Subject: Variable-wing quad-rotor drone for our survey crews

Hello,

We survey river banks and small quarries and build our own field equipment. We need a variable-wing quad-rotor drone: it takes off and lands upright on four rotors with its wings folded, then spreads them and cruises as an aeroplane. We will build five a year.

It carries a 0.2 kg sensor under the belly. Our sensors hang on one M6 thread, with a 4 mm locating pin 22 mm behind it. It must use our 14.8 V, 4,000 mAh packs (112 x 50 x 34 mm, 410 g, 180 A) and draw no more than 1,500 W continuously.

Limits: 3.5 kg at take-off with the sensor, 1.4 m span spread, 0.85 m wide over the propellers when folded, and 0.75 m long either way. Changing over may take 5 s, and one wing must never move without the other. Full throttle must give the hardest-worked rotor 1.4 times its hover thrust. One pack must allow three minutes of hover with the sensor. Expect gusts and turns to 2 g, flat landing pads, full sun, dry weather and 0 to 35 °C.

Crews change packs without tools and take a wing off with hand tools. One pull must cut every drive. We also want a table stand on which the wings can go through their full travel with the propellers on, without tipping.

Parts and materials should stay below 2,500 euros per aircraft with its stand, and there is no budget for one-off tooling.

Our workshop mills, turns, welds, cuts and bends sheet, works wood and wire, prints plastics in several ways and assembles electronics. Regular suppliers do casting, forging, moulding, extrusion, gears, plating and circuit boards.

Regards,
Field Equipment

# The design

**What the flight asks of the wings**

I design for a 3.0 kg aircraft, or 30 N. Each wing then carries 15 N in level cruise and 30 N at 2 g. The other load is thrust: 22 N from each inner rotor and 17 N from each outer one at full throttle.

Lengths run from the body's datum: x to the left, y aft, z up.

**One oblique hinge instead of two movements**

The panels must fold aft to meet the 0.85 m width, and the rotors must turn from forward to upright. A vertical fold hinge with tilting nacelles does this, but needs a drive for each wing and one for each nacelle, six in all. A single oblique hinge does both at once. Its axis points inboard, forward and up, 40° round from the span and 45° above level. Turning 105° about it lays the panel within 7° of the body's line and brings the thrust to 22° off vertical, leaning outboard. The lean costs 7% of the lift.

Each panel is 570 x 155 mm, for a span of 2 x (57 + 570) = 1,254 mm. Using the full 1.4 m would put the folded tips 740 mm behind the nose, right at the length limit.

**Rotors and the hover balance**

The 254 mm propellers stand 321 mm apart, which leaves 67 mm between their discs. Folding moves the centre of gravity aft to about y = 164, but the inner rotors are then at y = 117 and the outer ones at y = 435. The inner pair therefore lifts about 85% of the weight: an estimated 12.2 N each, or 13.5 N with the sensor. Wires and ballast add about 1 N to each. So the inner motors are 450 W and the outer ones 300 W, which adds up to the 1,500 W allowed. Diagonal pairs turn the same way, so their torques cancel.

**Moving both wings with one screw**

A servo at each hinge would have to hold about 5 N m under power: 22 N at 47 mm plus 17 N at 368 mm is 7.3 N m about the vertical, and the axis stands at 45°. If one servo failed, the wings would part company. Instead, one slider in the tail boom carries a crossbar, and a 148 mm link runs from each end to a post in the wing root. The wings are tied together mechanically, though through nylon rod ends and posts bonded into printed roots.

The slider travels 116 mm on a Tr8x2 lead screw. At the spread end, where the leverage is least, 100 N per side acts on 39 mm and gives 3.9 N m.

- Lift pulls the wings towards folding. Spreading them fully against cruise lift, with no thrust to help, takes 15 N x 98 mm = 1.5 N m per wing, or 75 N at the slider. The drive is rated at 90 N.
- Folding works against thrust. At full throttle in flight, lift offsets part of it and about 180 N is needed. The current limit allows 200 N.
- The screw takes 0.87 N mm per newton, so 90 N needs 78 N mm. The 9.7:1 gearmotor is rated at 90 N mm.
- 28 mm/s is 840 rpm at the screw, against 1,000 rpm free.

The screw's efficiency is 2 / (2π x 0.87) = 37%, so it locks itself at rest; if tests show creep under vibration, it needs a brake. Hall switches end the travel, with solid stops behind them.

**Getting the load through the hinge**

A 12 mm square carbon tube crosses the body. A 7075 aluminium knuckle plugs into each end, and a 7075 fitting plugs into the wing's 16 mm spar. Between them, a PTFE-lined bush turns on a 10 mm steel pin. At 2 g and full throttle the pin carries about 7.8 N m. Its 7.98 mm neck has a section modulus of 50 mm³, so the stress is 156 MPa, against a yield of about 900 MPa for quenched and tempered 42CrMo4, before preload and the corner's notch. The pin's shoulder leaves 0.2 mm of end play, so tightening the nut cannot clamp the hinge.

The links pull on the crossbar 92.5 mm out from the slider. With uneven air loads one link may carry an estimated 147 N, which makes 541 MPa in the 6.35 mm bar. That rules out aluminium; the bar is quenched and tempered steel.

**Shells without moulds**

Laminated carbon shells would be lighter, but they need a mould for every shape and hand. Five aircraft a year and no tooling budget decide against them. The body and wings are printed in ASA, which stands sunlight, and bought carbon tubes take most of the bending. The wing panels have 0.6 mm skins and are printed upright, so their constant section needs little support. The nose and fins are resin, for a smooth skin and for strength across the layers.

The hinge parts are milled, and the pins, motor rings and propeller adapters turned. The drive base is laser-cut 5052 sheet and the battery tray laser-cut plywood. None of these needs a mould or a die.

**Feet, tail and stand**

With the wings folded, the trailing edges point down. Four pegs on them are the undercarriage and hold the belly about 65 mm off the ground. The inverted V tail clears it by about 12 mm. That suits flat pads; the pegs' landing shock is still to be calculated.

The sensor's M6 screw and pin position also hold the aircraft on its stand, so the belly needs one strong point. Two webs tie that point to the wing tube and the fold drive. On the stand the propellers clear the table by 146 mm and the pegs by 136 mm.

**Power and wires**

The plus lead runs through a 125 A fuse and an arming plug with a finger loop under the belly. Each motor has its own fused branch on the power board. Wing wires pass through the stub and behind the hinge. Folding changes their path by about 8 mm, which free bends take up.

Motors, propellers, controllers, servos, gearmotor, guide, lead screw and bearings are bought.

**Building and servicing it**

The fold drive is built on the bench and screwed to the pod's bulkhead, and the boom slides over it. Its slot is open at the front to pass the crossbar, and the spar cover closes it. Each wing is finished separately, then plugged in.

For a new pack, two buttons free the nose, leaving strap and plug in the open. A wing comes off by its hinge nut, one crossbar screw and three plugs under the deck hatch.

**Check against the brief**

- Take-off mass, 3.5 kg: met by estimate. The aircraft is about 2.79 kg before wiring, or 2.99 kg with the sensor. Wires and their plugs add an estimated 0.15 kg, which makes 3.14 kg and leaves 0.36 kg. My first budget was 4.53 kg with the stand, 2.1 kg of it aircraft; the printed shells exceed that.
- Span: met, 1,254 mm.
- Folded width: met, 734 mm over the discs.
- Length: met, 642 mm spread over the spinners and 674 mm folded.
- Changeover: met by calculation, 116 / 28 = 4.1 s up to the rated load. Above that it is slower, by how much is to be tested.
- Wings together: not shown. A broken rod end or post bond would free one wing, so both must be proved well above 147 x 3.5 / 3.0 = 172 N, or become steel and pinned.
- Thrust reserve: 22 / 14.5 = 1.5 by estimate, with wires and ballast; to be tested. At 3.5 kg an inner rotor would hover at about 14.5 x 3.5 / 3.14 = 16.2 N, and 22 / 16.2 = 1.36 would miss the 1.4, so later additions must not use up the whole 0.36 kg. Ballast counts double: at y = -94 in the nose it puts (435 + 94) / (435 - 117) = 1.7 times its weight on the inner pair, not 85%.
- Hover: about 750 W with the sensor is 51 A, so three minutes use 2.5 Ah of 4. To be tested.
- Continuous power: met in hover by estimate, at about 750 W. All four motors at their ratings take the whole 1,500 W, or 101 A, and the electronics come on top, so that setting can't be held continuously. Full throttle takes 150 A, above the fuse's rating, and is for seconds only. If the fuse blows, the aircraft falls, so the flight controller must be set to allow full throttle for 3 s in any 10 s and otherwise hold total power to 1,100 W. Even if repeated, that averages (3 x 2,220 + 7 x 1,100) / 10 = 1,436 W, which leaves 64 W for the electronics. It heats the fuse like a steady current of the root of (3 x 150² + 7 x 74²) / 10, or 103 A. That is 82% of its 125 A, above the usual 80%, so a lower limit or a larger fuse must be worked out. Hover asks for only about 750 W of the 1,100 W.
- 2 g: at 3.0 kg, the pin and crossbar stay below 900 MPa by hand calculation, and at 3.5 kg too, with up to 156 x 3.5 / 3.0 = 182 MPa in the pin and 631 MPa in the crossbar; preload, notches, fatigue and the aluminium parts must be worked out before release, and the bonds and printed shells are to be tested.
- Sensor fixing and pack: met in size, with the pin 81 - 59 = 22 mm behind the screw and the 112 x 50 x 34 mm pack drawn in place. The buyer must still confirm a sensor height under 65 mm and IC5 plugs.
- Pack change, wing removal and single cut-off: met.
- Stand: met by estimate, with the rotors stopped. Folded, the joint centre of gravity is about 45 mm inside the nearest line on which the base could tip.
- Sun, dry weather and 0 to 35 °C: ASA and paint serve the sun, but the pegs are bare resin; they and the temperature range are to be tested. The hinges have no seals.
- Cost: not costed; quotes must be added up against the 2,500 euros. Printed shells, stock tubes and bought drives serve it.

These weak spots stay open. The inner rotors do most of the hovering. Without ballast, the centre of gravity would be only an estimated 4% of the chord ahead of the neutral point. The usual least is 5%, and losing control can hurt someone, so a 40 g steel block is bonded into the nose, at some cost in hover reserve. It moves the centre forward by 40 x 156 / 3,140 = 2.0 mm, or 1.3% of the chord, to about 5.3%; the wires lie around the centre and hardly shift it. That leaves little to spare, so each finished aircraft is balanced with its wings spread and must not fly with the centre behind y = 60.4, which is the 5%. A lead block of the same size, 58 g, is the remedy. The neutral point is only estimated: before the first flight it must be recalculated with nacelles and propellers, and the ballast corrected. The rear pegs hang 20 mm lower, so they touch first and the aircraft stands 2.5° nose down. On the stand, with no lift, the drive cannot move the wings against full throttle. That thrust could also lift stand and all off the table, so a magnet in the stand and a Hall switch in the belly keep the rotors from starting there. The flight controller must be programmed to read the switch only before it starts them: in flight, a magnet in the sensor could trip it. The pack has no protection circuit of its own, so the flight controller lands at low voltage. Its leads lie ahead of the fuse, where damage can start a fire, so they need a sleeve or a fuse at the pack. The short way through the nose would bend them at about 2.5 diameters, so they run in a wider arch that keeps to the usual three, a radius of at least 3 x 5 = 15 mm. Cruise endurance is still to be measured.

design.py (build123d, millimetres) builds the pieces and their assembly, and ends with product, the parts list, where each made piece names the folder of its shop programs. Part 1 of 3:

FILE: design.py
"""Variable-wing quad-rotor drone on its display stand. x is the craft's left, y aft, z up."""

import math
from functools import cache

from build123d import *


# Fuselage. Heights count from the level deck.
DECK = 300
SHELL, GAP, CORNER, RIM = 1.2, 0.15, 7, -7
POD_FRONT, POD_REAR, POD_HALF, BELLY, BELLY_END = -41, 125, 40, -76, 75
HATCH_REAR, COVER_REAR, BOOM_REAR, TAIL_END = 40, 153, 305, 520
BULKHEAD, BULKHEAD_PAD, KEEL = 2.4, 4.4, 5
WEB_X, WEB, WEB_COLLAR, WEB_WINDOWS, WEB_WINDOW_D = 13, 2.4, 2.5, (47, 88), 16
# Rows: y, half width, top, bottom, corner radius
NOSE = [(POD_FRONT, POD_HALF, 0, BELLY, CORNER), (-55, 38.5, -1.5, -75.5, 7), (-69, 34.5, -6, -73.5, 7), (-83, 27.5, -13, -68, 6.5),
        (-96, 18.5, -22, -58.5, 6), (-105, 10.5, -30, -49, 5), (-110, 5, -35, -43, 3.5), (-111.5, 2, -37.5, -40.5, 1.4)]
BOOM = [(POD_REAR, POD_HALF, 0, -62, CORNER), (155, 38, 0, -51, CORNER), (185, 36, 0, -43.5, CORNER), (215, 34, 0, -40, CORNER),
        (245, 32, 0, -39, CORNER), (275, 30, 0, -39, CORNER), (BOOM_REAR, 28, 0, -39, CORNER)]
TAIL = [BOOM[-1], (TAIL_END, 18, 0, -37, 5)]
NOSE_BUTTON, BUTTON_D, HATCH_SCREWS = (-36.5, -20), 4, [(x, -37) for x in (-20, 20)]
NOSE_LIP, BUTTON_LEAF, BRIDGE = 9, (6, 28, 0.4), (7.5, 2)
BALLAST, BALLAST_AT = (16, 16, 20), (0, -104, -39.5)  # against the flat end of the nose's room
DECK_WINDOW, TAIL_SCREW = (15, 288, 300), (29.1, 293, -8.5)
BOOM_SCREWS = [(s * x, z) for x, z in ((33, -15), (7, -54.5)) for s in (-1, 1)]
FIN_ROOT, FIN_DROOP, FIN_CHORD, FIN_THICK = (11, 438, -25.5), 53, 76, 7
FIN_SPAN, FIN_SKIN, FIN_LEAD = 150, 0.6, 29
RUDDER_AXIS, RUDDER_SPAN, RUDDER_HUB, RUDDER_GAP, RUDDER_PIN, RUDDER_THROW = 52, (48, 145), 6.2, 0.5, (2, 10), 25
TAIL_SERVO, TAIL_SERVO_END, TAIL_SPLINE = (20, 7, 16.6), 4.5, (4, 4)
PLY, TRAY_Z, TRAY_HALF, TRAY_Y, TRAY_SCREWS = 3, -67, 33, (-62, 32), [(x, y) for x in (-29, 29) for y in (-18, 26)]
BATTERY, BATTERY_Y, STRAP_Y, STRAP = (50, 112, 34), -24, -50, 16
SHELF_Z, SHELF_SCREWS = -27, [(s * x, y) for x, y in ((34.5, -28), (18, 38)) for s in (-1, 1)]
BOARD, BOARD_Y, STACK, STACK_Y, POST, SPACER = (68, 64, 1.6), 0, 30.5, -10, 3.4, (7, 12)
BOARD_CORNER, WIRE_HOLE, SOCKET_LEG, SOCKET_Y = 13, 4.4, 2.8, 23
BOARD_SOCKETS = {"plus": (-29.9, 7.8), "minus": (-29.9, 17), "left signals": (22.2, 1), "right signals": (-22.2, 1), "controller": (22.2, -18.5),
                 "limit switches": (-22.2, -13), "tail servos": (-28.8, -13), "encoder": (28.8, -1), "fold motor": (28.8, 10)}
MAIN_PLUG, MAIN_POLES, WING_PLUG, WING_POLES = (10, 20), 9, (12.5, 6.2, 12), 6  # IC5 and HXT 3.5
WING_SOCKET_X = (7, 21)  # front motor, rear motor
ARMING_AT, SOCKET_SCREWS, FINGER_LOOP = (-24.5, 53, BELLY), 27, 20
BATTERY_SOCKET_AT, LOOM_AT, COMPASS_Y = (-31.3, -32, -51), (-21, -25), 378

# Stand
CELL, BASE_THICK, BASE_AT, BASE_TURN = 40, 12.7, (14, 72), 5
CELL_AT = (-17, 58)
BASE_HUB = 50
UPRIGHT_THICK = 19.05
UPRIGHT = [(35, DECK + BELLY, 0), (90, 88, 8), (51, BASE_THICK, 0), (103, BASE_THICK, 0), (138, 94, 25), (85, DECK + BELLY, 0)]
WINDOWS = [[(44, 212), (59, 174), (74, 212)], [(82, 214), (67, 176), (98, 176)], [(64, 168), (88, 110), (105, 168)],
           [(108, 156), (94, 108), (127, 108)], [(91, 102), (99, 82), (122, 102)], [(132, 101), (102, 76), (100, 26)],
           [(94, 82), (64, 26), (92, 26)]]
WINDOW_R = 3.5
UPRIGHT_CHAMFER = 0.3
STAND_SCREW_Y, STAND_PIN_Y, STAND_PIN, STAND_NUT, STAND_WASHER = 59, 81, (4, 12), (24, 6), (18, 6.4, 1.6)
STAND_FOOT_Y, STAND_THREAD, BASE_BORE = (63, 91), (5, 8), (10, 6)
STAND_MAGNET_Y, STAND_MAGNET_DEPTH = 42, 2.2  # a Hall switch in the belly sees it

# Wing, spread: x from the root, y from the leading edge along the thrust line.
ROOT_AT = (57, 21, DECK - 26.5)
CHORD, THICKNESS, CAMBER, INCIDENCE, ROOT_BEVEL = 155, 0.15, 0.03, 4, 31
SKIN, COVER = 0.6, 0.9
ROOT_END, PANEL_JOINT, TIP = 100, 335, 570
RIB = 1.2
MAIN_SPAR, MAIN_D, MAIN_X = (46, 3.3), (16, 14), (ROOT_END + RIB, 480)
REAR_SPAR, REAR_D, REAR_X = (92, -2.2), (8, 6), (50, 400)
CRADLE_GAP = 10
AILERON_X, AILERON_CUT, AILERON_AXIS, AILERON_ROD, AILERON_UP, AILERON_DOWN = (165, 544), 102.5, (110.4, -4.25), 3, 22, 28
HORN, HORN_HOLE, PUSHROD = 2, 14, 1.2
SERVO, SERVO_AXIS, SERVO_ARM = (24, 23, 12), (65, 1.5), 15
SERVO_SCREWS = [(x, 71) for x in (155, 214)]
PEG_X, PEG_Y, PEG_D, PEG_LENGTH = (92, 566), 155, 6, 20
PEG_ROD, PEG_DEPTH = (3, 62), 45
LOOM_SLOT, LOOM_WINDOW, LOOM_ROOF = (138, 160), (22, 7), 9
TROUGH = [(20, 16), (35, -9), (63, -9.9), (87.5, 16)]
SCOOP_AT, SCOOP_R = (42, 68, 13), 17
STUB = [(38, -4.3), (63, -4.3), (72, 10.4), (50, 12.9), (29, 12.1)]
STUB_END, TUBE_END, TUBE, TUBE_AT = 71, 66, 12, (48, 5)
CROSS_SCREW_X, KNUCKLE_SPIGOT = 52, 25

# Wing hinge: the axis points inboard, forward and up. Lengths along it count from the upper bearing's face.
HINGE_AT, HINGE_AZIMUTH, HINGE_ELEVATION = (82, 50, 7.5), 40, 45
FOLD, FOLD_HOVER = 91, 105
BUSH, BUSH_FLANGE, BUSH_SEAT, THRUST_WASHER = (10, 12, 12), (18, 1), 11.98, (16, 1)  # ISO 3547
BUSH_CHAMFER = 1  # the seat's mouth clears the bend under the bush's flange
THRUST_FACE, END_PLAY, NUT_WASHER = 15, 0.2, (12, 6.4, 1.6)
HINGE_STACK, LAND, EYE_R, EYE_TOP = THRUST_FACE + THRUST_WASHER[1] + END_PLAY, 0.5, 7, 7
KNUCKLE, KNUCKLE_FLANK, KNUCKLE_BOSS = (25, 42, 57, -1, 16.5), 35, 13
FITTING, FITTING_X, FITTING_SPIGOT = [(36, -9), (66, -9.7), (66, 10.9), (50, 12.4), (27, 11.6)], 74, 28
FITTING_RECESS, FITTING_HOLLOW = 16.5, (11, 24)
PIN_HEAD, PIN_NECK, PIN_SHANK, PIN_THREAD, PIN_SLOT, PIN_HOLLOW = (14, 1.5), 8, 23, 9.8, (1.2, 1), (6, 13)

# Nacelles
NACELLE_X, NACELLE_D, NACELLE_LENGTH = (129, 450), 45, 67
FAIRING, SADDLE_SPIGOT, SADDLE_SCREW_Y = (68, 9.5), 12, 7
SADDLE_LAND = 0.7
RING_RIM, RING_SKIRT, RING_WALL, RING_SCREW = 1.5, 11, 3.1, 7.5
MOTOR_D, MOTOR_LENGTH, MOTOR_SHAFT = 31.5, 34.5, 4
MOTOR_HOLES = [(8, 0), (0, 9.5), (-8, 0), (0, -9.5)]
FRONT_STACK, REAR_STACK = 22, 15  # the front motors lift most in hover, and have the longer stator
ADAPTER, STUD, PROP_D, PROP_PITCH, PROP_HUB, SPINNER = (15, 10), 17, 254, 127, (16, 9), (13, 21)
PROP_TURNS = (34, 166, 232, 300)
ANTICLOCKWISE, CLOCKWISE = (0, 3), (1, 2)  # of front left, rear left, front right, rear right: the right wing mirrors the left, so that the torques cancel
LIGHT_R = 19.2

BAR_D, BAR_Z, BALL_X, LINK, BALL, BALL_LENGTH, ROD_END = 6.35, -6.5, 106.5, 148, 7, 8, 19
STUD_FOOT, STUD_HEIGHT, STUD_SEAT = (52, 121, -11.4), 30, 5.5
POST_D, POST_BORE, POST_TIP = 8, 3.2, (5.8, 6)
POST_RIB_X, POST_RIB_WINDOW, POST_RIB_WINDOW_D = 40, (98, -2.5), 7
SCREW_Z, SCREW_D, LEAD, SCREW_NOSE = -16.5, 8, 2, 7
DRIVE_Z, DRIVE_BASE, DRIVE_HALF = -34, 3.04, 10
BEARING, FLANGE, BEARING_SEAT = (6, 13, 5), (15, 1), 12.99  # F686ZZ
RAIL, RAIL_Y, CARRIAGE, CARRIAGE_HOLES, CARRIAGE_Y = (7, 4.8), (134, 321), (17, 30.8, 8), (12, 13), (0, 31)  # MGN7H
RAIL_SCREWS = (138, 153, 228, 273, 303)
SLIDER, SLIDER_FOOT, SLIDER_TOP, SLIDER_EDGE, MAGNET_X = (28, 9), (22, 2), -1.8, 0.8, -11.3
NUT, NUT_HOLES = (10.2, 15, 22, 3.5), 16
BLOCK, BLOCK_TOP, DECK_BAR, BLOCK_HALF, FOOT_X = 8, -SHELL, 4, 12.5, 5
FRONT_SCREWS, REAR_SCREW_X = [(x, y) for x in (-20, 20) for y in (131, 138)], 9.5
BULKHEAD_SCREWS = [(x, z) for z in (-30.5, -9) for x in (-9.5, 9.5)]
MOTOR_PLATE, GEARMOTOR, GEARMOTOR_HOLES, GEARMOTOR_PILOT = 3, (25, 64), 17, 7
PULLEY, PULLEY_TEETH, PULLEY_D, PULLEY_HUB, BELT, BELT_PITCH = (13, 4, 14), 16, 9.7, 6, (88, 6, 0.75), 2  # GT2
BELLY_SCREW_Y = 334

PITCH, LEAD_IN = {2: 0.4, 2.5: 0.45, 3: 0.5, 4: 0.7, 5: 0.8, 6: 1}, 0.3

BASE = (Align.CENTER, Align.CENTER, Align.MIN)
CUT, KEEP = Mode.SUBTRACT, Mode.INTERSECT
X, Y, Z = Vector(1, 0, 0), Vector(0, 1, 0), Vector(0, 0, 1)

AXIS = -X.rotate(Axis.Y, HINGE_ELEVATION).rotate(Axis.Z, HINGE_AZIMUTH)
HINGE = Plane(HINGE_AT, x_dir=X - AXIS * AXIS.X, z_dir=AXIS)
BEVEL = Plane((0, 0, 0), z_dir=X.rotate(Axis.Y, ROOT_BEVEL).rotate(Axis.X, -INCIDENCE))
LINK_STUD = Plane(STUD_FOOT, x_dir=HINGE.x_dir, z_dir=AXIS)


def wing_at(angle):
    """Where the left wing stands when it is folded by this angle."""
    return Pos(ROOT_AT) * Pos(HINGE_AT) * Location((0, 0, 0), AXIS, angle) * Pos(-Vector(HINGE_AT))


def wing_ball(angle):
    return (wing_at(angle) * Pos(LINK_STUD.offset(STUD_HEIGHT).origin)).position


def bar_at(angle):
    """The crossbar's place for a fold angle."""
    ball = wing_ball(angle)
    return ball.Y + math.sqrt(LINK**2 - (ball.X - BALL_X) ** 2 - (ball.Z - DECK - BAR_Z) ** 2)


BAR_Y, BAR_FRONT, BAR_REAR = bar_at(FOLD), bar_at(FOLD_HOVER), bar_at(0)
BAR_HALF = BALL_X - BALL_LENGTH / 2
REAR_BLOCK_Y = BAR_REAR + CARRIAGE_Y[1] + CARRIAGE[1] / 2
SCREW_ENDS = (POD_REAR - FLANGE[1], REAR_BLOCK_Y + BLOCK + FLANGE[1])
PULLEY_Y = SCREW_ENDS[0] - SCREW_NOSE - PULLEY[2]
PLATE_Y = PULLEY_Y - 0.5 - MOTOR_PLATE
GEARMOTOR_Z = SCREW_Z - (BELT[0] - PULLEY_TEETH * BELT_PITCH) / 2
DECK_BAR_LENGTH = BAR_FRONT - SLIDER[1] / 2 - POD_REAR
FOOT_Y = (POD_REAR + BLOCK / 2, REAR_BLOCK_Y + BLOCK / 2)
SENSORS = [(MAGNET_X - 1, BAR_FRONT - 1.5, 1), (MAGNET_X - 1, BAR_REAR + 1.5, -1)]  # each sees the magnet about 1.5 before the stop
SENSOR_HOLE = 9
TUBE_Y, TUBE_Z = ROOT_AT[1] + TUBE_AT[0], ROOT_AT[2] - DECK + TUBE_AT[1]
STACK_HOLES = [(x * STACK / 2, STACK_Y + y * STACK / 2) for x in (-1, 1) for y in (-1, 1)]
AILERON_HALF = (AILERON_X[1] - AILERON_X[0] - HORN) / 2
SERVO_X = AILERON_X[0] + HORN + 5
RING_BORE = NACELLE_D - 2 * SHELL - 0.4 - 2 * RING_WALL


# Features that go into the part being built

def boss(at, way, d, length, mode=Mode.ADD):
    with Locations(Plane(Vector(at), z_dir=way)):
        Cylinder(d / 2, length, align=BASE, mode=mode)


def hole(at, way, d, depth):
    boss(at, way, d, depth, CUT)


def taper(at, way, d0, d1, length, mode=Mode.ADD):
    with Locations(Plane(Vector(at), z_dir=way)):
        Cone(d0 / 2, d1 / 2, length, align=BASE, mode=mode)


def tapped(at, way, d, depth):
    """A blind thread, with its tap drill two pitches deeper."""
    pitch = PITCH[d]
    hole(at, way, d, depth)
    hole(at, way, d - pitch, depth + 2 * pitch)


def seat(at, way, d, depth):
    """A through bore with a lead-in at each end."""
    hole(at, way, d, depth)
    taper(at, way, d + 2 * LEAD_IN, d, LEAD_IN, CUT)
    taper(Vector(at) + way * depth, -way, d + 2 * LEAD_IN, d, LEAD_IN, CUT)


def slab(x0, x1, y0, y1, z0, z1, mode=Mode.ADD):
    with Locations((min(x0, x1), min(y0, y1), min(z0, z1))):
        Box(abs(x1 - x0), abs(y1 - y0), abs(z1 - z0), align=Align.MIN, mode=mode)


def along_x(face, x0, x1, mode=Mode.ADD):
    """Extrudes a section (y, z) from x0 to x1."""
    extrude(Plane.YZ.offset(x0) * face, amount=x1 - x0, dir=X, mode=mode)


def along_y(face, y0, y1, mode=Mode.ADD):
    """Extrudes a section (x, z) from y0 to y1."""
    extrude(Plane.XZ.offset(-min(y0, y1)) * face, amount=abs(y1 - y0), dir=Y, mode=mode)


def turned(*points):
    """Revolves an outline (radius, z) about z."""
    revolve(Plane.XZ * outline(points), Axis.Z)


# Sketches

def outline(points):
    """A polygon; a third number rounds that corner."""
    with BuildSketch() as sketch:
        with BuildLine():
            Polyline([p[:2] for p in points], close=True)
        make_face()
        for p in points:
            if len(p) > 2 and p[2]:
                fillet(sketch.vertices().sort_by_distance((p[0], p[1], 0))[0], p[2])
    return sketch.sketch


def section(row, inset=0):
    _, half, top, bottom, radius = row
    with BuildSketch() as sketch:
        with Locations((0, (top + bottom) / 2)):
            RectangleRounded(2 * (half - inset), top - bottom - 2 * inset, max(radius - inset, 0.8))
    return sketch.sketch


def sections(rows, inset=0):
    return [Plane.XZ.offset(-row[0]) * section(row, inset) for row in rows]


def row_at(rows, y):
    a, b = next((a, b) for a, b in zip(rows, rows[1:]) if y <= b[0])
    return tuple(u + (v - u) * (y - a[0]) / (b[0] - a[0]) for u, v in zip(a, b))


def half_thickness(u):
    return 5 * (0.2969 * math.sqrt(u) - 0.126 * u - 0.3516 * u**2 + 0.2843 * u**3 - 0.1015 * u**4)


def wing_point(u, side):
    """NACA 3415 with a trailing edge of 1.2; side 1 is the upper surface."""
    camber = CAMBER * (0.8 * u - u * u) / 0.16 if u < 0.4 else CAMBER * (0.2 + 0.8 * u - u * u) / 0.36
    return Vector(CHORD * u, CHORD * (camber + side * THICKNESS * half_thickness(u)) + side * 0.35 * u).rotate(Axis.Z, -INCIDENCE)


def fin_point(u, side):
    return Vector(FIN_CHORD * u, side * (FIN_THICK * half_thickness(u) + 0.55 * u))


FOIL_STEPS = (0.006, 0.014, 0.026, 0.046, 0.075, 0.115, 0.17, 0.23, 0.3, 0.42, 0.6, 0.8, 1)  # arcs as far as the thickest point, then a spline


def foil(point=wing_point, inset=0.0):
    """An airfoil, or the room inside a skin of that thickness; a negative inset gives a seat for it."""
    def moved(u, side):
        way = (point(min(u + 1e-4, 1), side) - point(max(u - 1e-4, 0), side)).normalized() if u else Vector(0, side)
        return point(u, side) + Vector(way.Y, -way.X) * (side * inset)

    end = 1.0
    while inset > 0 and moved(end, 1).Y - moved(end, -1).Y < 1.2:
        end -= 0.01
    blunt = inset > 0 and point is fin_point
    steps = [end * u for u in FOIL_STEPS[2 * blunt:]]
    upper, lower = ([moved(u, side) for u in steps] for side in (1, -1))
    with BuildSketch() as sketch:
        with BuildLine():
            for skin in (upper, lower):
                for k in range(0, len(skin) - 5, 2):
                    ThreePointArc(*skin[k:k + 3])
                Spline(skin[-5:])
            if blunt:
                Line(lower[0], upper[0])
            else:
                ThreePointArc(lower[0], moved(0, 1), upper[0])
            if inset < 0:
                Polyline(lower[-1], lower[-1] - X * inset, upper[-1] - X * inset, upper[-1])
            else:
                Line(lower[-1], upper[-1])
        make_face()
    return sketch.sketch


def skin_z(y, side):
    """The wing's upper or lower surface at y."""
    u = y / CHORD
    for _ in range(6):
        u += (y - wing_point(u, side).X) / CHORD
    return wing_point(u, side).Y


@cache
def wing_room():
    """The cells of a panel: inside the skin, between the webs that cradle the spars."""
    with BuildSketch() as sketch:
        Rectangle(2 * CHORD, 40)
        for at, d in ((MAIN_SPAR, MAIN_D[0]), (REAR_SPAR, REAR_D[0]), (AILERON_AXIS, AILERON_ROD + 0.1)):
            with Locations(at):
                Circle(d / 2 + 0.1 + SKIN, mode=CUT)
        with Locations((MAIN_SPAR[0], 0)):
            Rectangle(CRADLE_GAP + 2 * SKIN, 40, mode=CUT)
            Rectangle(CRADLE_GAP, 40)
        with Locations((REAR_SPAR[0], 0), (AILERON_CUT - SKIN / 2, 0)):
            Rectangle(SKIN, 40, mode=CUT)
        with Locations(AILERON_AXIS):
            Rectangle(SKIN, 40, align=(Align.CENTER, Align.MAX), mode=CUT)
            Rectangle(AILERON_AXIS[0] - AILERON_CUT + SKIN / 2, SKIN, align=(Align.MAX, Align.CENTER), mode=CUT)
        add(foil(inset=SKIN), mode=KEEP)
    return sketch.sketch


# Stand

def base_cells():
    """The centres of the base's outer cells."""
    x, y = CELL_AT
    return [(s * (x + k * CELL * math.sqrt(3)), s * y) for s in (1, -1) for k in (0, 1)]


def base_outline():
    with BuildSketch() as sketch:
        RegularPolygon(BASE_HUB, 6, rotation=30)
        with Locations(base_cells()):
            RegularPolygon(CELL, 6, rotation=30)
    return sketch.sketch


BASE_PLACE = Pos(BASE_AT) * Rot(0, 0, BASE_TURN)
BASE_HOLES = [tuple((BASE_PLACE.inverse() * Pos(0, y)).position)[:2] for y in STAND_FOOT_Y]
BASE_CHAMFER = 1.5
BASE_GROOVES = [((s * (CELL_AT[0] + CELL * math.sqrt(3) / 2), s * (CELL_AT[1] + CELL / 2 + 3)), (s * (CELL_AT[0] + CELL * math.sqrt(3) / 2), s * (CELL_AT[1] - CELL / 2))) for s in (1, -1)]


def make_stand_base():
    with BuildPart() as part:
        extrude(base_outline(), amount=BASE_THICK)
        chamfer(part.edges().group_by(Axis.Z)[-1], BASE_CHAMFER)
        for (x, y0), (_, y1) in BASE_GROOVES:
            along_y(outline([(x, BASE_THICK - BASE_CHAMFER), (x + BASE_CHAMFER, BASE_THICK), (x - BASE_CHAMFER, BASE_THICK)]), y0, y1, CUT)
            taper((x, y1, BASE_THICK), -Z, 2 * BASE_CHAMFER, 0, BASE_CHAMFER, CUT)
        for x, y in BASE_HOLES:
            hole((x, y, 0), Z, 5.5, BASE_THICK)
            hole((x, y, 0), Z, *BASE_BORE)
    return part.part


UPRIGHT_HEAD, STAND_PIN_HOLE = DECK + BELLY - WINDOWS[0][0][1], (STAND_PIN[0] - 0.02, 8.5)


def make_stand_upright():
    """Lies flat: x is the product's y, y its height."""
    with BuildPart() as part:
        extrude(outline(UPRIGHT), amount=UPRIGHT_THICK, dir=-Z)
        for window in WINDOWS:
            extrude(outline([(*p, WINDOW_R) for p in window]), amount=UPRIGHT_THICK, dir=-Z, mode=CUT)
        chamfer(part.faces().filter_by(Axis.Z).edges(), UPRIGHT_CHAMFER)
        hole((STAND_SCREW_Y, DECK + BELLY, -UPRIGHT_THICK / 2), -Y, 6.6, UPRIGHT_HEAD)
        hole((STAND_PIN_Y, DECK + BELLY, -UPRIGHT_THICK / 2), -Y, *STAND_PIN_HOLE)
        hole((STAND_MAGNET_Y, DECK + BELLY, -UPRIGHT_THICK / 2), -Y, MAGNET[0] + 0.1, STAND_MAGNET_DEPTH)
        for y in STAND_FOOT_Y:
            tapped((y, BASE_THICK, -UPRIGHT_THICK / 2), Y, *STAND_THREAD)
    return part.part


# Fuselage

def pod_side(inset, front, rear):
    """The pod seen from the side; the belly rises in an arc to the boom."""
    rise, run = BOOM[0][3] - BELLY, POD_REAR - BELLY_END
    radius = (rise**2 + run**2) / (2 * rise)
    foot = BELLY + radius - math.sqrt((radius - inset) ** 2 - (rear - BELLY_END) ** 2)
    with BuildSketch() as sketch:
        with BuildLine():
            Polyline((rear, foot), (rear, 0), (front, 0), (front, BELLY + inset), (BELLY_END, BELLY + inset))
            TangentArc((BELLY_END, BELLY + inset), (rear, foot), tangent=(1, 0))
        make_face()
    return sketch.sketch


def pod_body(inset, front, rear):
    with BuildPart() as part:
        along_x(pod_side(inset, front, rear), inset - POD_HALF, POD_HALF - inset)
        fillet([e for e in part.edges() if e.bounding_box().size.Y > 1 and e.center().Z < -30], CORNER - inset)
    return part.part


def keel():
    """Two webs tie the stand's screw, the carry-through and the fold drive together, so that the shell carries none of their loads"""
    stop, wall, collar = BATTERY_Y + BATTERY[1] / 2 + 0.5, POD_REAR - BULKHEAD, TUBE / 2 + WEB_COLLAR
    web = outline([(stop, BELLY), (stop, SHELF_Z), (stop + 11, SHELF_Z), (TUBE_Y - collar, TUBE_Z + collar), (TUBE_Y + collar, TUBE_Z + collar),
                   (85, SCREW_Z + 0.5), (96, SCREW_Z + 0.5), (wall, -4), (POD_REAR, -4), (POD_REAR, BELLY)])
    with BuildPart() as part:
        slab(-WEB_X, WEB_X, stop, STAND_PIN_Y + 10, BELLY, BELLY + KEEL)
        slab(-WEB_X, WEB_X, POD_REAR - BULKHEAD_PAD, POD_REAR, DRIVE_Z - 1, -4)
        for side in (-1, 1):
            along_x(web, *sorted((side * WEB_X, side * (WEB_X + WEB))))
            slab(side * WEB_X, side * (WEB_X + WEB + 6), TUBE_Y - collar, TUBE_Y + collar, TUBE_Z - collar, TUBE_Z + collar)
            # Cheeks keep the stand screw's head from turning; its washer slides in under them
            slab(side * 5.1, side * WEB_X, STAND_SCREW_Y - 4, STAND_SCREW_Y + 4, BELLY + KEEL + STAND_WASHER[2] + 0.4, BELLY + KEEL + 7)
        for y in WEB_WINDOWS:
            hole((-POD_HALF, y, GEARMOTOR_Z), X, WEB_WINDOW_D, 2 * POD_HALF)
        for x, y in SHELF_SCREWS[2:]:
            slab(math.copysign(WEB_X, x), x + math.copysign(3.5, x), y - 3.5, y + 3.5, SHELF_Z - 10, SHELF_Z)
        add(pod_body(SHELL / 2, POD_FRONT, POD_REAR - SHELL), mode=KEEP)
    return part.part


def bridge():
    """Ties the pod's rims together at its mouth and takes the hatch's screws"""
    lip, (length, thick) = SHELL + GAP, BRIDGE
    with BuildPart() as part:
        along_y(section(NOSE[0], lip), POD_FRONT, POD_FRONT + length)
        slab(SHELL / 2 - POD_HALF, POD_HALF - SHELL / 2, POD_FRONT, POD_FRONT + length, RIM - 4, RIM)
        along_y(section(NOSE[0], lip + thick), POD_FRONT, POD_FRONT + length, CUT)
        slab(-50, 50, POD_FRONT, POD_FRONT + length, RIM - 4, BELLY, CUT)
        for x, y in HATCH_SCREWS:
            slab(x - 3, x + 3, POD_FRONT, POD_FRONT + length, -lip, RIM - 1)
            hole((x, y, 0), -Z, 1.7, 7.1)
    return part.part


def make_pod():
    wall, inner = POD_REAR - BULKHEAD, POD_HALF - SHELL
    thick, wide = MAIN_PLUG
    with BuildPart() as part:
        add(pod_body(0, POD_FRONT, POD_REAR))
        add(pod_body(SHELL, POD_FRONT - 1, wall), mode=CUT)
        slab(-50, 50, POD_FRONT, POD_REAR, RIM, 1, CUT)
        slab(-30, 30, wall, POD_REAR, RIM - 1, -SHELL - 0.3)
        add(keel())
        add(bridge())
        # Flat for the stand, rails for the battery tray, ledges for the avionics tray and a pad for the battery's socket
        heel = UPRIGHT[-1][0]
        along_x(outline([(BELLY_END - 5, BELLY), (heel, BELLY), (heel + 3, BELLY + SHELL), (BELLY_END - 5, BELLY + SHELL)]), -UPRIGHT_THICK / 2, UPRIGHT_THICK / 2)
        hole((0, STAND_SCREW_Y, BELLY), Z, 6.3, KEEL)
        hole((0, STAND_PIN_Y, BELLY), Z, STAND_PIN[0] + 0.4, KEEL)
        # Pocket for the switch that sees the stand's magnet
        slab(-2.2, 2.2, STAND_MAGNET_Y - 2.7, STAND_MAGNET_Y + 2.7, BELLY + SHELL, BELLY + KEEL + 1, CUT)
        for side in (-1, 1):
            slab(side * 22.4, side * 23.6, POD_FRONT + NOSE_LIP + 1, TRAY_Y[1], BELLY + 1, TRAY_Z)
        for x, y in TRAY_SCREWS:
            boss((x, y, BELLY + 0.6), Z, 7, TRAY_Z - BELLY - 0.6)
            hole((x, y, TRAY_Z), -Z, 2.2, 7.2)
        for x, y in SHELF_SCREWS[:2]:
            side = math.copysign(1, x)
            along_y(outline([(x - side * 3.5, SHELF_Z), (side * (inner + 0.5), SHELF_Z), (side * (inner + 0.5), SHELF_Z - 13.5), (x - side * 3.5, SHELF_Z - 10)]), y - 3.5, y + 3.5)
        for x, y in SHELF_SCREWS:
            hole((x, y, SHELF_Z), -Z, 2.2, 8.6)
        x, y, z = BATTERY_SOCKET_AT
        slab(-inner - 0.5, x - thick / 2, POD_FRONT + NOSE_LIP + 1, y + 18, z - wide / 2, z + wide / 2)
        # The arming socket stands in the belly, between posts for its screws
        x, y, z = ARMING_AT
        for side in (-1, 1):
            boss((x, y + side * SOCKET_SCREWS / 2, z), Z, 6, 6.5)
            hole((x, y + side * SOCKET_SCREWS / 2, z), Z, 1.7, 5.5)
        slab(x - thick / 2 - GAP, x + thick / 2 + GAP, y - wide / 2 - GAP, y + wide / 2 + GAP, z, z + SHELL, CUT)
        # Ways for the carry-through, the wing looms and the nose's buttons
        slab(-50, 50, TUBE_Y - TUBE / 2 - 0.1, TUBE_Y + TUBE / 2 + 0.1, TUBE_Z - TUBE / 2 - 0.1, TUBE_Z + TUBE / 2 + 0.1, CUT)
        along_x(outline([(y + ROOT_AT[1], z + ROOT_AT[2] - DECK) for y, z in STUB_WAY]), -50, -30, CUT)
        along_x(outline([(y + ROOT_AT[1], z + ROOT_AT[2] - DECK) for y, z in STUB_WAY]), 30, 50, CUT)
        hole((-50, *NOSE_BUTTON), X, BUTTON_D + 0.3, 100)
        # Bulkhead: a recess that shuts in the front bearing's flange, and holes for the drive's and the boom's screws and the tail's cables
        hole((0, POD_REAR, SCREW_Z), -Y, FLANGE[0] + 0.4, FLANGE[1])
        hole((0, POD_REAR, SCREW_Z), -Y, 11.5, BULKHEAD_PAD)
        for x, z in BULKHEAD_SCREWS + BOOM_SCREWS:
            hole((x, POD_REAR, z), -Y, 3.4, BULKHEAD_PAD)
        hole((LOOM_AT[0], wall, LOOM_AT[1]), Y, 10, BULKHEAD)
    return part.part


STUB_WAY = [(55.2, -3.1), (62.2, -3.1), (69.8, 9.3), (55.2, 10.9)]  # a wing plug passes


def make_nose():
    lip, end = SHELL + GAP, POD_FRONT + NOSE_LIP
    room = [(POD_FRONT + 1, *NOSE[0][1:]), *NOSE[1:5], (-104, 11, -29.5, -49.5, 5)]
    with BuildPart() as part:
        loft(sections(NOSE))
        loft(sections(room, 1.25 * SHELL), mode=CUT)
        # The lip goes into the pod, under its bridge
        along_y(section(NOSE[0], 0.9), POD_FRONT - 2.5, POD_FRONT)
        along_y(section(NOSE[0], lip), POD_FRONT, end)
        along_y(section(NOSE[0], lip + SHELL), POD_FRONT - 3, end, CUT)
        slab(-50, 50, POD_FRONT, end, RIM - 4 - GAP, 0, CUT)
        hole((-50, *NOSE_BUTTON), X, BUTTON_D + 0.3, 100)
    return part.part


def cap(front, rear):
    """The deck between two stations, down to the pod's rim."""
    along_y(section(NOSE[0]), front, rear)
    along_y(section(NOSE[0], SHELL), front, rear, CUT)
    slab(-50, 50, front, rear, RIM, -100, CUT)


def cap_lips(front, rear):
    """Lips that locate a cover inside the pod's rim"""
    x = POD_HALF - SHELL - GAP
    for side in (-1, 1):
        along_y(outline([(side * x, RIM - 3), (side * x, -4), (side * (x - SHELL), -2.6), (side * (x - SHELL), RIM - 3)]), front, rear)


def make_hatch():
    with BuildPart() as part:
        cap(POD_FRONT + 0.2, HATCH_REAR - 0.2)
        cap_lips(POD_FRONT + 10, HATCH_REAR - 0.2)
        # Tongue under the spar cover
        along_x(outline([(HATCH_REAR - 9, -1), (HATCH_REAR - 0.2, -1), (HATCH_REAR - 0.2, -SHELL - 0.1), (HATCH_REAR + 5, -SHELL - 0.1), (HATCH_REAR + 5, -2.6), (HATCH_REAR - 6, -2.6)]), -20, 20)
        for x, y in HATCH_SCREWS:
            hole((x, y, 0), -Z, 2.6, 2)
    return part.part


SLOT_Z, SLOT_END = (BAR_Z - 4, BAR_Z + 4), BAR_REAR + 5
BEAD, CHEEK, TAIL_LIP = 4.4, (22, -22), 16


def make_spar_cover():
    rows = [BOOM[0], (COVER_REAR - 0.2, row_at(BOOM, COVER_REAR - 0.2)[1], *BOOM[0][2:])]
    with BuildPart() as part:
        loft(sections(rows))
        loft(sections(rows, SHELL), mode=CUT)
        slab(-50, 50, POD_REAR, COVER_REAR, SLOT_Z[0] + 0.2, -100, CUT)
        slab(-50, 50, POD_REAR, POD_REAR + 0.2, RIM, -100, CUT)
        cap(HATCH_REAR + 0.2, POD_REAR)
        cap_lips(TUBE_Y + TUBE / 2 + 5, POD_REAR - BULKHEAD - 2)
        cap_lips(HATCH_REAR + 0.2, TUBE_Y - TUBE / 2 - 5)
        for x, y in FRONT_SCREWS:
            hole((x, y, 0), -Z, 2.9, 2)
    return part.part


def boom_fittings():
    """Beads along the slot's edges, cheeks that tie them round its end, and three lugs against the pod's bulkhead"""
    (x, z), (low_x, low_z), top = BOOM_SCREWS[1], BOOM_SCREWS[3], SLOT_Z[0] - 0.3
    end, clear = BOOM_REAR - TAIL_LIP - 0.3, SLIDER[0] / 2 + 4
    with BuildPart() as part:
        slab(-50, 50, POD_REAR, end, top - BEAD, top)
        for side in (-1, 1):
            slab(side * clear, side * 50, end - CHEEK[0], end, CHEEK[1], SLOT_Z[1])
        loft(sections(BOOM, BEAD), mode=CUT)
        for side in (-1, 1):
            slab(side * clear, side * 50, BAR_FRONT, end, SLOT_Z[1], 0)
            lug = [(x - 4, POD_REAR), (x - 4, POD_REAR + 10), (POD_HALF, POD_REAR + 26), (POD_HALF, POD_REAR)]
            extrude(Plane.XY.offset(z - 4) * outline([(side * u, v) for u, v in lug]), amount=top - z + 4, dir=Z)
        slab(-low_x - 4, low_x + 4, POD_REAR, POD_REAR + 30, BELLY, low_z + 4)
        loft(sections(BOOM, SHELL / 2), mode=KEEP)
    return part.part


def make_boom():
    with BuildPart() as part:
        loft(sections(BOOM))
        loft(sections(BOOM, SHELL), mode=CUT)
        add(boom_fittings())
        for x, z in BOOM_SCREWS:
            hole((x, POD_REAR, z), Y, 2.2, 8)
        x, y, z = TAIL_SCREW
        for side in (-1, 1):
            boss((side * x, y, z), -X * side, 6, x - TAIL[0][1] + SHELL)
            hole((side * x, y, z), -X * side, 3.2, 4)
        half, front, rear = DECK_WINDOW
        extrude(outline([(-half, front, 2), (half, front, 2), (half, rear, 2), (-half, rear, 2)]), amount=3, dir=-Z, mode=CUT)
        slab(-50, 50, POD_REAR, COVER_REAR, SLOT_Z[0], 1, CUT)
        along_x(outline([(POD_REAR, SLOT_Z[0]), (SLOT_END, SLOT_Z[0], 3.9), (SLOT_END, SLOT_Z[1], 3.9), (POD_REAR, SLOT_Z[1])]), -50, 50, CUT)
    return part.part


def fin_plane(side):
    """The fin's root section: x along its chord, z along its span."""
    x, y, z = FIN_ROOT
    return Plane((side * x, y, z), x_dir=Y, z_dir=(X * side).rotate(Axis.Y, side * FIN_DROOP))


def make_tail():
    lip, depth, thin = SHELL + GAP, TAIL_LIP, BELLY_SCREW_Y + 8
    x, y, z = TAIL_SCREW
    with BuildPart() as part:
        loft(sections(TAIL))
        fillet(part.faces().sort_by(Axis.Y)[-1].edges(), 2)
        loft(sections([TAIL[0], row_at(TAIL, thin)], SHELL), mode=CUT)
        loft([*sections([row_at(TAIL, thin)], SHELL), *sections([row_at(TAIL, thin + 3)], SKIN)], mode=CUT)
        loft(sections([row_at(TAIL, thin + 3), row_at(TAIL, TAIL_END - 3)], SKIN), mode=CUT)
        loft([*sections([row_at(TAIL, TAIL_END - 3)], SKIN), *sections([row_at(TAIL, TAIL_END - COVER)], 2)], mode=CUT)
        # Lips into the boom, sockets for the fins, and pads for the drive and the compass
        loft(sections([TAIL[0], row_at(TAIL, BOOM_REAR + 5)], 0.6))
        along_y(section(TAIL[0], lip), BOOM_REAR - depth, BOOM_REAR)
        along_y(section(TAIL[0], lip + SHELL), BOOM_REAR - depth, BOOM_REAR + 2, CUT)
        loft([Plane.XZ.offset(-BOOM_REAR - 2) * section(TAIL[0], lip + SHELL), *sections([row_at(TAIL, BOOM_REAR + 5)], SHELL)], mode=CUT)
        slab(-15, 15, BOOM_REAR - depth, BOOM_REAR + 6, -SHELL, TAIL[0][3] + 1.3, CUT)
        slab(-15, 15, BOOM_REAR - depth, BOOM_REAR, 0, -50, CUT)
        slab(-5, 5, BELLY_SCREW_Y - 4, BELLY_SCREW_Y + 4, TAIL[0][3] + 0.9, DRIVE_Z - DRIVE_BASE)
        hole((0, BELLY_SCREW_Y, -50), Z, 2.9, 15)
        along_x(outline([(COMPASS_Y - 7, -SKIN / 2), (COMPASS_Y - 7, -SHELL), (COMPASS_Y + 7, -SHELL), (COMPASS_Y + 9, -SKIN / 2)]), -7, 7)
        with BuildPart() as sockets:
            for side in (-1, 1):
                extrude(fin_plane(side).offset(-COVER) * foil(fin_point, -GAP - COVER), amount=30, dir=fin_plane(side).z_dir)
            slab(-FIN_ROOT[0], FIN_ROOT[0], FIN_ROOT[1] + 4, TAIL_END - COVER / 2, FIN_ROOT[2] - SKIN / 2, FIN_ROOT[2] + SKIN / 2)
            loft(sections(TAIL, SKIN / 2), mode=KEEP)
        for side in (-1, 1):
            hole((side * REAR_SCREW_X, FOOT_Y[1], 0), -Z, 2.9, 2)
            boss((side * (TAIL[0][1] - lip), y, z), -X * side, 6.5, 8)
            hole((side * x, y, z), -X * side, 2.2, 12)
            extrude(fin_plane(side) * foil(fin_point, -GAP), amount=30, dir=fin_plane(side).z_dir, mode=CUT)
            hole(fin_plane(side).from_local_coords((FIN_LEAD, 0, 1)), -fin_plane(side).z_dir, 5, 6)
    return part.part


RUDDER_CUT, TAIL_SERVO_TOP = RUDDER_AXIS - RUDDER_HUB / 2 - RUDDER_GAP, RUDDER_SPAN[0] - RUDDER_GAP


def make_fin():
    length, _, high = TAIL_SERVO
    rear, floor = RUDDER_AXIS + TAIL_SERVO_END, TAIL_SERVO_TOP - high
    with BuildPart() as cells:
        with BuildSketch():
            add(foil(fin_point, FIN_SKIN))
            with Locations((0.28 * FIN_CHORD, 0), (RUDDER_CUT - FIN_SKIN / 2, 0)):
                Rectangle(FIN_SKIN, 2 * FIN_THICK, mode=CUT)
        extrude(amount=FIN_SPAN - FIN_SKIN, dir=Z)
        slab(RUDDER_CUT, FIN_CHORD, -FIN_THICK, FIN_THICK, RUDDER_SPAN[1], FIN_SPAN, CUT)
        slab(rear - length, rear, -FIN_THICK, FIN_THICK, floor - RIB, floor, CUT)
    with BuildPart() as part:
        extrude(foil(fin_point), amount=FIN_SPAN, dir=Z)
        add(cells.part, mode=CUT)
        slab(RUDDER_CUT, FIN_CHORD, -FIN_THICK, FIN_THICK, TAIL_SERVO_TOP, RUDDER_SPAN[1] + RUDDER_GAP, CUT)
        slab(rear - length - GAP, rear + GAP, -FIN_THICK, FIN_THICK, floor, TAIL_SERVO_TOP + GAP, CUT)
        hole((RUDDER_AXIS, 0, RUDDER_SPAN[1]), Z, RUDDER_PIN[0] + 0.1, RUDDER_PIN[1])
    return part.part


def make_ruddervator():
    """Bonded on the servo's spline at its root, it turns on a pin at its tip"""
    (root, tip), nose = RUDDER_SPAN, fin_point(RUDDER_AXIS / FIN_CHORD, 1).Y - 0.05
    with BuildPart() as part:
        for inset, mode in ((0, Mode.ADD), (FIN_SKIN, CUT)):
            with BuildSketch(Plane.XY.offset(root)):
                with Locations((RUDDER_AXIS, 0)):
                    Rectangle(FIN_CHORD, FIN_THICK, align=(Align.MIN, Align.CENTER))
                    Circle(nose - inset)
                add(foil(fin_point, inset), mode=KEEP)
            extrude(amount=tip - root, dir=Z, mode=mode)
        boss((RUDDER_AXIS, 0, root), Z, RUDDER_HUB, TAIL_SPLINE[1] + 3)
        hole((RUDDER_AXIS, 0, root), Z, TAIL_SPLINE[0] + 0.05, TAIL_SPLINE[1])
        boss((RUDDER_AXIS, 0, tip), -Z, 2 * nose - FIN_SKIN, 7)
        hole((RUDDER_AXIS, 0, tip), -Z, RUDDER_PIN[0] + 0.2, 6)
    return part.part


def tray_outline():
    """Its tongue reaches into the nose, where the strap is in the open"""
    shoulder = TRAY_SCREWS[0][1] - 6
    side = [(TRAY_HALF, TRAY_Y[1], 3), (TRAY_HALF, shoulder, 1), (BATTERY[0] / 2, shoulder, 0), (BATTERY[0] / 2, TRAY_Y[0], 3)]
    return side[::-1] + [(-x, y, r) for x, y, r in side]


TRAY_WINDOWS, TRAY_WINDOW_D = [(0, y) for y in (-44, -14, 16)], 22


def make_battery_tray():
    with BuildPart() as part:
        extrude(outline(tray_outline()), amount=PLY, dir=Z)
        for at in TRAY_SCREWS:
            hole(at, Z, 3.2, PLY)
        for at in TRAY_WINDOWS:
            hole(at, Z, TRAY_WINDOW_D, PLY)
    return part.part


SHELF = 1.2


def make_avionics_tray():
    """A closed roof over the pack, with the heads of the stack's screws sunk in its underside"""
    with BuildPart() as part:
        with BuildSketch():
            front, rear = SHELF_SCREWS[0][1] - 3.7, SHELF_SCREWS[-1][1] + 4
            with Locations((0, (front + rear) / 2)):
                RectangleRounded(BATTERY[0], rear - front, 3)
            with Locations((0, SHELF_SCREWS[0][1])):
                SlotOverall(2 * (POD_HALF - SHELL - 0.4), 7.4)
        extrude(amount=SHELF)
        for at in STACK_HOLES:
            boss(at, Z, SINK + 1, SHELF + POST)
            hole(at, Z, 3.4, SHELF + POST)
            taper(at, Z, SINK, 0, SINK / 2, CUT)
        for at in SHELF_SCREWS:
            hole(at, Z, 3.3, SHELF)
    return part.part


def make_board():
    with BuildPart() as part:
        with BuildSketch():
            with Locations((0, BOARD_Y)):
                RectangleRounded(*BOARD[:2], BOARD_CORNER)
            with Locations(STACK_HOLES):
                Circle(1.6, mode=CUT)
            with Locations(BOARD_SOCKETS["plus"], BOARD_SOCKETS["minus"]):
                Circle(WIRE_HOLE / 2, mode=CUT)
            with Locations([(side * x, SOCKET_Y) for side in (-1, 1) for x in WING_SOCKET_X]), GridLocations(WING_POLES, 0, 2, 1):
                Circle(SOCKET_LEG / 2, mode=CUT)
        extrude(amount=BOARD[2])
    return part.part


# Stub and hinge, in the left wing's frame

def make_stub_l():
    root = POD_HALF - ROOT_AT[0]
    y, z = TUBE_AT
    with BuildPart() as part:
        along_x(foil(), root, 15)
        along_x(outline([(-5, -20), (57, -20), (57, -11.5), (74, 16), (-5, 16)]), root, 15, KEEP)
        split(bisect_by=BEVEL.offset(-0.6), keep=Keep.BOTTOM)
        along_x(outline([(*p, r) for p, r in zip(STUB, (4, 2, 1.2, 120, 1.5))]), root, STUB_END)
        split(bisect_by=HINGE.offset(LAND), keep=Keep.TOP)
        # Room for the carry-through, the knuckle, the loom and the cross screw
        slab(root, STUB_END, y - TUBE / 2 - 0.1, y + TUBE / 2 + 0.1, z - TUBE / 2 - 0.1, z + TUBE / 2 + 0.1, CUT)
        slab(TUBE_END - 0.2, STUB_END, KNUCKLE[1] - 0.3, 80, -10, 20, CUT)
        along_x(outline(STUB_WAY), root, STUB_END, CUT)
        slab(TUBE_END - 42, TUBE_END, STUB_WAY[0][0], 80, -5, 8.7, CUT)
        hole((CROSS_SCREW_X, y, z), -Z, 3.4, 10)
        along_x(outline([(8, 4), (8, -4), (34, -7), (27, 9.5)]), root, root + 10, CUT)
        along_x(outline([(31.6, 10.9), (38.7, -2.4), (40.6, -2.4), (40.6, 11.3)]), root, TUBE_END - 4, CUT)
    return part.part


# Seen along the hinge, the knuckle's flanks run into its round nose
NOSE_APEX = Vector(EYE_R / math.sin(math.radians(KNUCKLE_FLANK)), 0)
NOSE_FLANKS = [NOSE_APEX - X.rotate(Axis.Z, side * KNUCKLE_FLANK) * 50 for side in (-1, 1)]
KNUCKLE_NOSE = [(NOSE_FLANKS[0].X, NOSE_FLANKS[0].Y, 0), (NOSE_APEX.X, 0, EYE_R), (NOSE_FLANKS[1].X, NOSE_FLANKS[1].Y, 0)]
SPIGOT_HALF = TUBE / 2 - 1.05


def make_knuckle_l():
    length, y0, y1, z0, z1 = KNUCKLE
    (y, z), half = TUBE_AT, SPIGOT_HALF
    with BuildPart() as part:
        slab(TUBE_END, TUBE_END + length, y0, y1, z0, z1)
        split(bisect_by=HINGE.offset(LAND), keep=Keep.TOP)
        extrude(HINGE * outline(KNUCKLE_NOSE), amount=30, dir=AXIS, mode=KEEP)
        with BuildSketch(HINGE.offset(EYE_TOP)):
            with Locations((-EYE_R, 0)):
                Rectangle(40, 60, align=(Align.MIN, Align.CENTER))
        extrude(amount=30, mode=CUT)
        boss(HINGE_AT, AXIS, KNUCKLE_BOSS, LAND)
        seat(HINGE_AT, AXIS, PIN_NECK, EYE_TOP)
        slab(TUBE_END - KNUCKLE_SPIGOT, TUBE_END, y - half, y + half, z - half, z + half)
        hole((CROSS_SCREW_X, y, z - half), Z, 3, 2 * half)
    return part.part


def make_wing_fitting_l():
    with BuildPart() as part:
        along_x(outline(FITTING), FITTING_X, ROOT_END)
        split(bisect_by=HINGE.offset(-BUSH_FLANGE[1]), keep=Keep.BOTTOM)
        seat(HINGE.offset(-BUSH_FLANGE[1]).origin, -AXIS, BUSH_SEAT, THRUST_FACE - BUSH_FLANGE[1])
        taper(HINGE.offset(-BUSH_FLANGE[1]).origin, -AXIS, BUSH_SEAT + 2 * BUSH_CHAMFER, BUSH_SEAT, BUSH_CHAMFER, CUT)
        hole(HINGE.offset(-THRUST_FACE).origin, -AXIS, FITTING_RECESS, 30)
        boss((ROOT_END, *MAIN_SPAR), X, MAIN_D[1] - 0.1, FITTING_SPIGOT)
        hole((ROOT_END + FITTING_SPIGOT, *MAIN_SPAR), -X, *FITTING_HOLLOW)
    return part.part


PIN_D, NECK_D, PIN_CHAMFER = BUSH[0] - 0.03, PIN_NECK - 0.02, 1


def make_hinge_pin():
    """The head is on z = 0. The nut draws the journal's shoulder against the knuckle, while a slot in the tip holds the pin"""
    (head, high), top = PIN_HEAD, PIN_SHANK + PIN_THREAD
    with BuildPart() as part:
        turned((0, -high), (head / 2 - PIN_CHAMFER, -high), (head / 2, PIN_CHAMFER - high), (head / 2, 0), (PIN_D / 2, 0), (PIN_D / 2, HINGE_STACK), (NECK_D / 2, HINGE_STACK),
               (NECK_D / 2, PIN_SHANK - 1), (3, PIN_SHANK), (3, top - 0.7), (2.3, top), (0, top))
        hole((0, 0, -high), Z, *PIN_HOLLOW)
        taper((0, 0, PIN_HOLLOW[1] - high), Z, PIN_HOLLOW[0], 0, 0.3 * PIN_HOLLOW[0], CUT)
        slab(-head, head, -PIN_SLOT[0] / 2, PIN_SLOT[0] / 2, top - PIN_SLOT[1], top, CUT)
    return part.part


# Wing

def peg_plane(x):
    """Where a landing peg meets the trailing edge; z points aft along the airfoil's middle."""
    near, far = (Vector(x, y, (skin_z(y, 1) + skin_z(y, -1)) / 2) for y in (PEG_Y, PEG_Y - PEG_DEPTH))
    return Plane(near, x_dir=X, z_dir=near - far)


def peg_socket(x, rib):
    """A sleeve for the peg's rod, with a web to the next rib"""
    plane = peg_plane(x)
    boss(plane.origin, -plane.z_dir, PEG_D, PEG_DEPTH + RIB)
    with Locations(plane.offset(-PEG_DEPTH)):
        Box(rib - x, PEG_D - 1.6, PEG_DEPTH / 2, align=(Align.MIN, Align.CENTER, Align.MIN))
    along_x(trailing_edge(PEG_Y - 0.6 * PEG_DEPTH, SKIN / 2), x - PEG_D / 2 - SKIN, rib)
    hole(plane.origin, -plane.z_dir, PEG_ROD[0] + 0.2, PEG_DEPTH)
    slab(x - PEG_D, x + PEG_D, PEG_Y, PEG_Y + PEG_D, -30, 30, CUT)

def bevel_tip():
    """What would run out to a knife edge between the root's bevel and the lower skin, seen from above."""
    normal = BEVEL.z_dir
    edge = [(SKIN - (p.X * normal.Y + p.Y * normal.Z) / normal.X, p.X) for p in (wing_point(0.97 * u, -1) for u in FOIL_STEPS[1:])]
    with BuildSketch() as sketch:
        with BuildLine():
            Spline(edge)
            Polyline(edge[-1], (-10, edge[-1][1]), (-10, edge[0][1]), edge[0])
        make_face()
    return sketch.sketch


def make_wing_root_l():
    stud = lambda height: LINK_STUD.offset(height).origin
    scoop = Pos(SCOOP_AT) * Rot(0, 90, 0)
    with BuildPart() as cells:
        along_x(foil(inset=COVER), 1, ROOT_END)
        split(bisect_by=BEVEL.offset(SHELL), keep=Keep.TOP)
        along_x(outline([(18.5, 16), (31.5, -6), (30, -20), (87.8, -20), (87.8, 16)]), -20, ROOT_END, CUT)
        boss((REAR_X[0] - 2, *REAR_SPAR), X, REAR_D[0] + 3, ROOT_END, CUT)
        slab(REAR_X[0] - 2, ROOT_END, 87.8, REAR_SPAR[0], -20, REAR_SPAR[1] + REAR_D[0] / 2 + 1, CUT)
        with BuildSketch():
            SlotCenterPoint(tuple(stud(12))[:2], tuple(stud(4))[:2], 14)
        extrude(amount=20, both=True, mode=CUT)
        # A rib ties the post's boss to the spar's wall, so that the link doesn't bend the skins
        slab(POST_RIB_X, POST_RIB_X + RIB, TROUGH[-1][0], stud(12).Y, -20, 20, CUT)
        boss((POST_RIB_X, *POST_RIB_WINDOW), X, POST_RIB_WINDOW_D, RIB)
        # Under the trough's rear wall
        along_x(outline([(68, -9.2), (86.6, -9.6), (86.6, 5.2), (80, 5.6), (68, -7)]), 10, ROOT_END)
        with Locations(scoop):
            Sphere(SCOOP_R + SHELL, mode=CUT)
    with BuildPart() as part:
        along_x(foil(), -10, ROOT_END)
        split(bisect_by=BEVEL, keep=Keep.TOP)
        add(cells.part, mode=CUT)
        # The bevel's sharp lower edge is blunted
        extrude(bevel_tip(), amount=20, both=True, mode=CUT)
        # The stub's trough with its scoop, the fitting's seat and the loom's way
        along_x(outline(TROUGH), -20, FITTING_X - 0.5, CUT)
        along_x(outline([(25.2, 14), (35.8, -9.18), (66.2, -9.88), (66.2, 14)]), FITTING_X - 0.5, ROOT_END, CUT)
        with Locations(scoop):
            Sphere(SCOOP_R, mode=CUT)
        slab(FITTING_X - 20, ROOT_END - LOOM_ROOF, 60, 86.6, -9, 20, CUT)
        along_x(outline([(66, -9), (86, -9, 4), (86, 5, 4), (66, 5)]), FITTING_X, ROOT_END, CUT)
        peg_socket(PEG_X[0], ROOT_END)
        hole((REAR_X[0], *REAR_SPAR), X, REAR_D[0] + 0.2, ROOT_END)
        # Seat for the link's post, parallel to the hinge
        hole(stud(STUD_SEAT), AXIS, POST_D + 0.2, STUD_HEIGHT)
        hole(stud(STUD_SEAT), -AXIS, 6.2, 15)
        # The slanted bore's feather edges are blunted at both skins
        hole(stud(3), -Z, 6.2, 5)
        hole(stud(13) + Z * 2, Z, POST_D, 10)
    return part.part


POST_LENGTH = STUD_HEIGHT - BALL_LENGTH / 2 - STUD_SEAT


def make_link_post():
    """Bonded in the wing root; the stud screw clamps the link's ball on its tip."""
    r, (tip, cone) = POST_D / 2, POST_TIP
    with BuildPart() as part:
        turned((POST_BORE / 2, 0), (r - LEAD_IN, 0), (r, LEAD_IN), (r, POST_LENGTH - cone), (tip / 2, POST_LENGTH), (POST_BORE / 2, POST_LENGTH))
    return part.part


def trailing_edge(y=AILERON_CUT, inset=0.0):
    with BuildSketch() as sketch:
        add(foil(inset=inset))
        split(bisect_by=Plane.YZ.offset(y))
    return sketch.sketch


def panel(x0, x1, fixed, rib):
    """A length of wing, with its trailing edge fixed over one stretch and a rib at one end."""
    along_x(foil(), x0, x1)
    slab(x0, x1, AILERON_CUT, 2 * CHORD, -30, 30, CUT)
    along_x(trailing_edge(), *fixed)
    a, b = (x0 + RIB, x1) if rib == x0 else (x0, x1 - RIB)
    along_x(wing_room(), a, b, CUT)
    for (y, z), d, (s0, s1) in ((MAIN_SPAR, MAIN_D[0], (MAIN_X[0], TIP - RIB)), (REAR_SPAR, REAR_D[0], (REAR_X[0], TIP - RIB))):
        hole((s0, y, z), X, d + 0.2, s1 - s0)
    hole((AILERON_X[0] - 11, *AILERON_AXIS), X, AILERON_ROD + 0.3, AILERON_X[1] - AILERON_X[0] + 22)
    for x in NACELLE_X:
        if x0 < x < x1:
            half, high = (size / 2 for size in LOOM_WINDOW)
            along_y(outline([(x + s * u, s * v) for s in (1, -1) for u, v in ((high - half, high), (half - high, high), (half + high, 0))]), -5, 7, CUT)


def make_inner_panel_l():
    y = SERVO_SCREWS[0][1]
    with BuildPart() as part:
        panel(ROOT_END, PANEL_JOINT, (ROOT_END, AILERON_X[0] - 0.6), ROOT_END)
        hole((ROOT_END, *MAIN_SPAR), X, MAIN_D[1] + 0.2, RIB)
        # The loom's ways through the rib and under the main spar
        along_x(outline([(57, -9, 4), (86, -9, 4), (86, 6, 4), (57, 8, 4)]), ROOT_END, ROOT_END + RIB, CUT)
        for web in (MAIN_SPAR[0] + side * (CRADLE_GAP + SKIN) / 2 for side in (-1, 1)):
            slab(*LOOM_SLOT, web - SKIN, web + SKIN, skin_z(web, -1) + SKIN + 0.2, MAIN_SPAR[1] - MAIN_D[0] / 2, CUT)
        # Servo window, with a pad under the skin for each of the cover's screws
        for x, _ in SERVO_SCREWS:
            top = skin_z(y, 1)
            taper((x, y, top - 0.3), Vector(0, -0.14, -1), 13, 5, 5.6)
        start, end = SERVO_SCREWS[0][0] + 6.6, SERVO_SCREWS[1][0] - 6.6
        window = outline([(start, y - 13), (end - 10, y - 13), (end, y - 3), (end, y + 3), (end - 10, y + 13), (start, y + 13)])
        extrude(Plane.XY.offset(4) * window, amount=16, dir=Z, mode=CUT)
        slab(AILERON_X[0] - 2, AILERON_X[0] + HORN + 2, 55.5, 60, 9, 20, CUT)
        for x, _ in SERVO_SCREWS:
            hole(servo_screw(x).origin, -servo_screw(x).z_dir, 1.7, 8)
    return part.part


def servo_screw(x):
    """On top of the servo cover, square to the skin."""
    y = SERVO_SCREWS[0][1]
    up = Vector(0, skin_z(y - 0.5, 1) - skin_z(y + 0.5, 1), 1).normalized()
    return Plane(Vector(x, y, skin_z(y, 1)) + up * (COVER + GAP), x_dir=X, z_dir=up)


def make_outer_panel_l():
    with BuildPart() as part:
        panel(PANEL_JOINT, TIP, (AILERON_X[1] + 0.6, TIP), TIP)
        peg_socket(PEG_X[1], TIP)
    return part.part


def aileron_section(inset=0):
    y, z = AILERON_AXIS
    with BuildSketch() as sketch:
        add(foil(inset=inset))
        with BuildSketch(mode=KEEP):
            with Locations((y, z)):
                Rectangle(CHORD, 40, align=(Align.MIN, Align.CENTER))
                Circle(6.9 - inset)
        with Locations((y, z)):
            Circle(AILERON_ROD / 2 + 0.1 + inset, mode=CUT)
            if inset:
                Rectangle(inset, 40, align=(Align.CENTER, Align.MAX), mode=CUT)
                Rectangle(40, inset, align=(Align.MAX, Align.CENTER), mode=CUT)
    return sketch.sketch


def make_aileron():
    """Half of one; both halves are bonded on the hinge rod."""
    with BuildPart() as part:
        along_x(aileron_section(), -AILERON_HALF / 2, AILERON_HALF / 2)
        along_x(aileron_section(SKIN), -AILERON_HALF / 2, AILERON_HALF / 2, CUT)
    return part.part
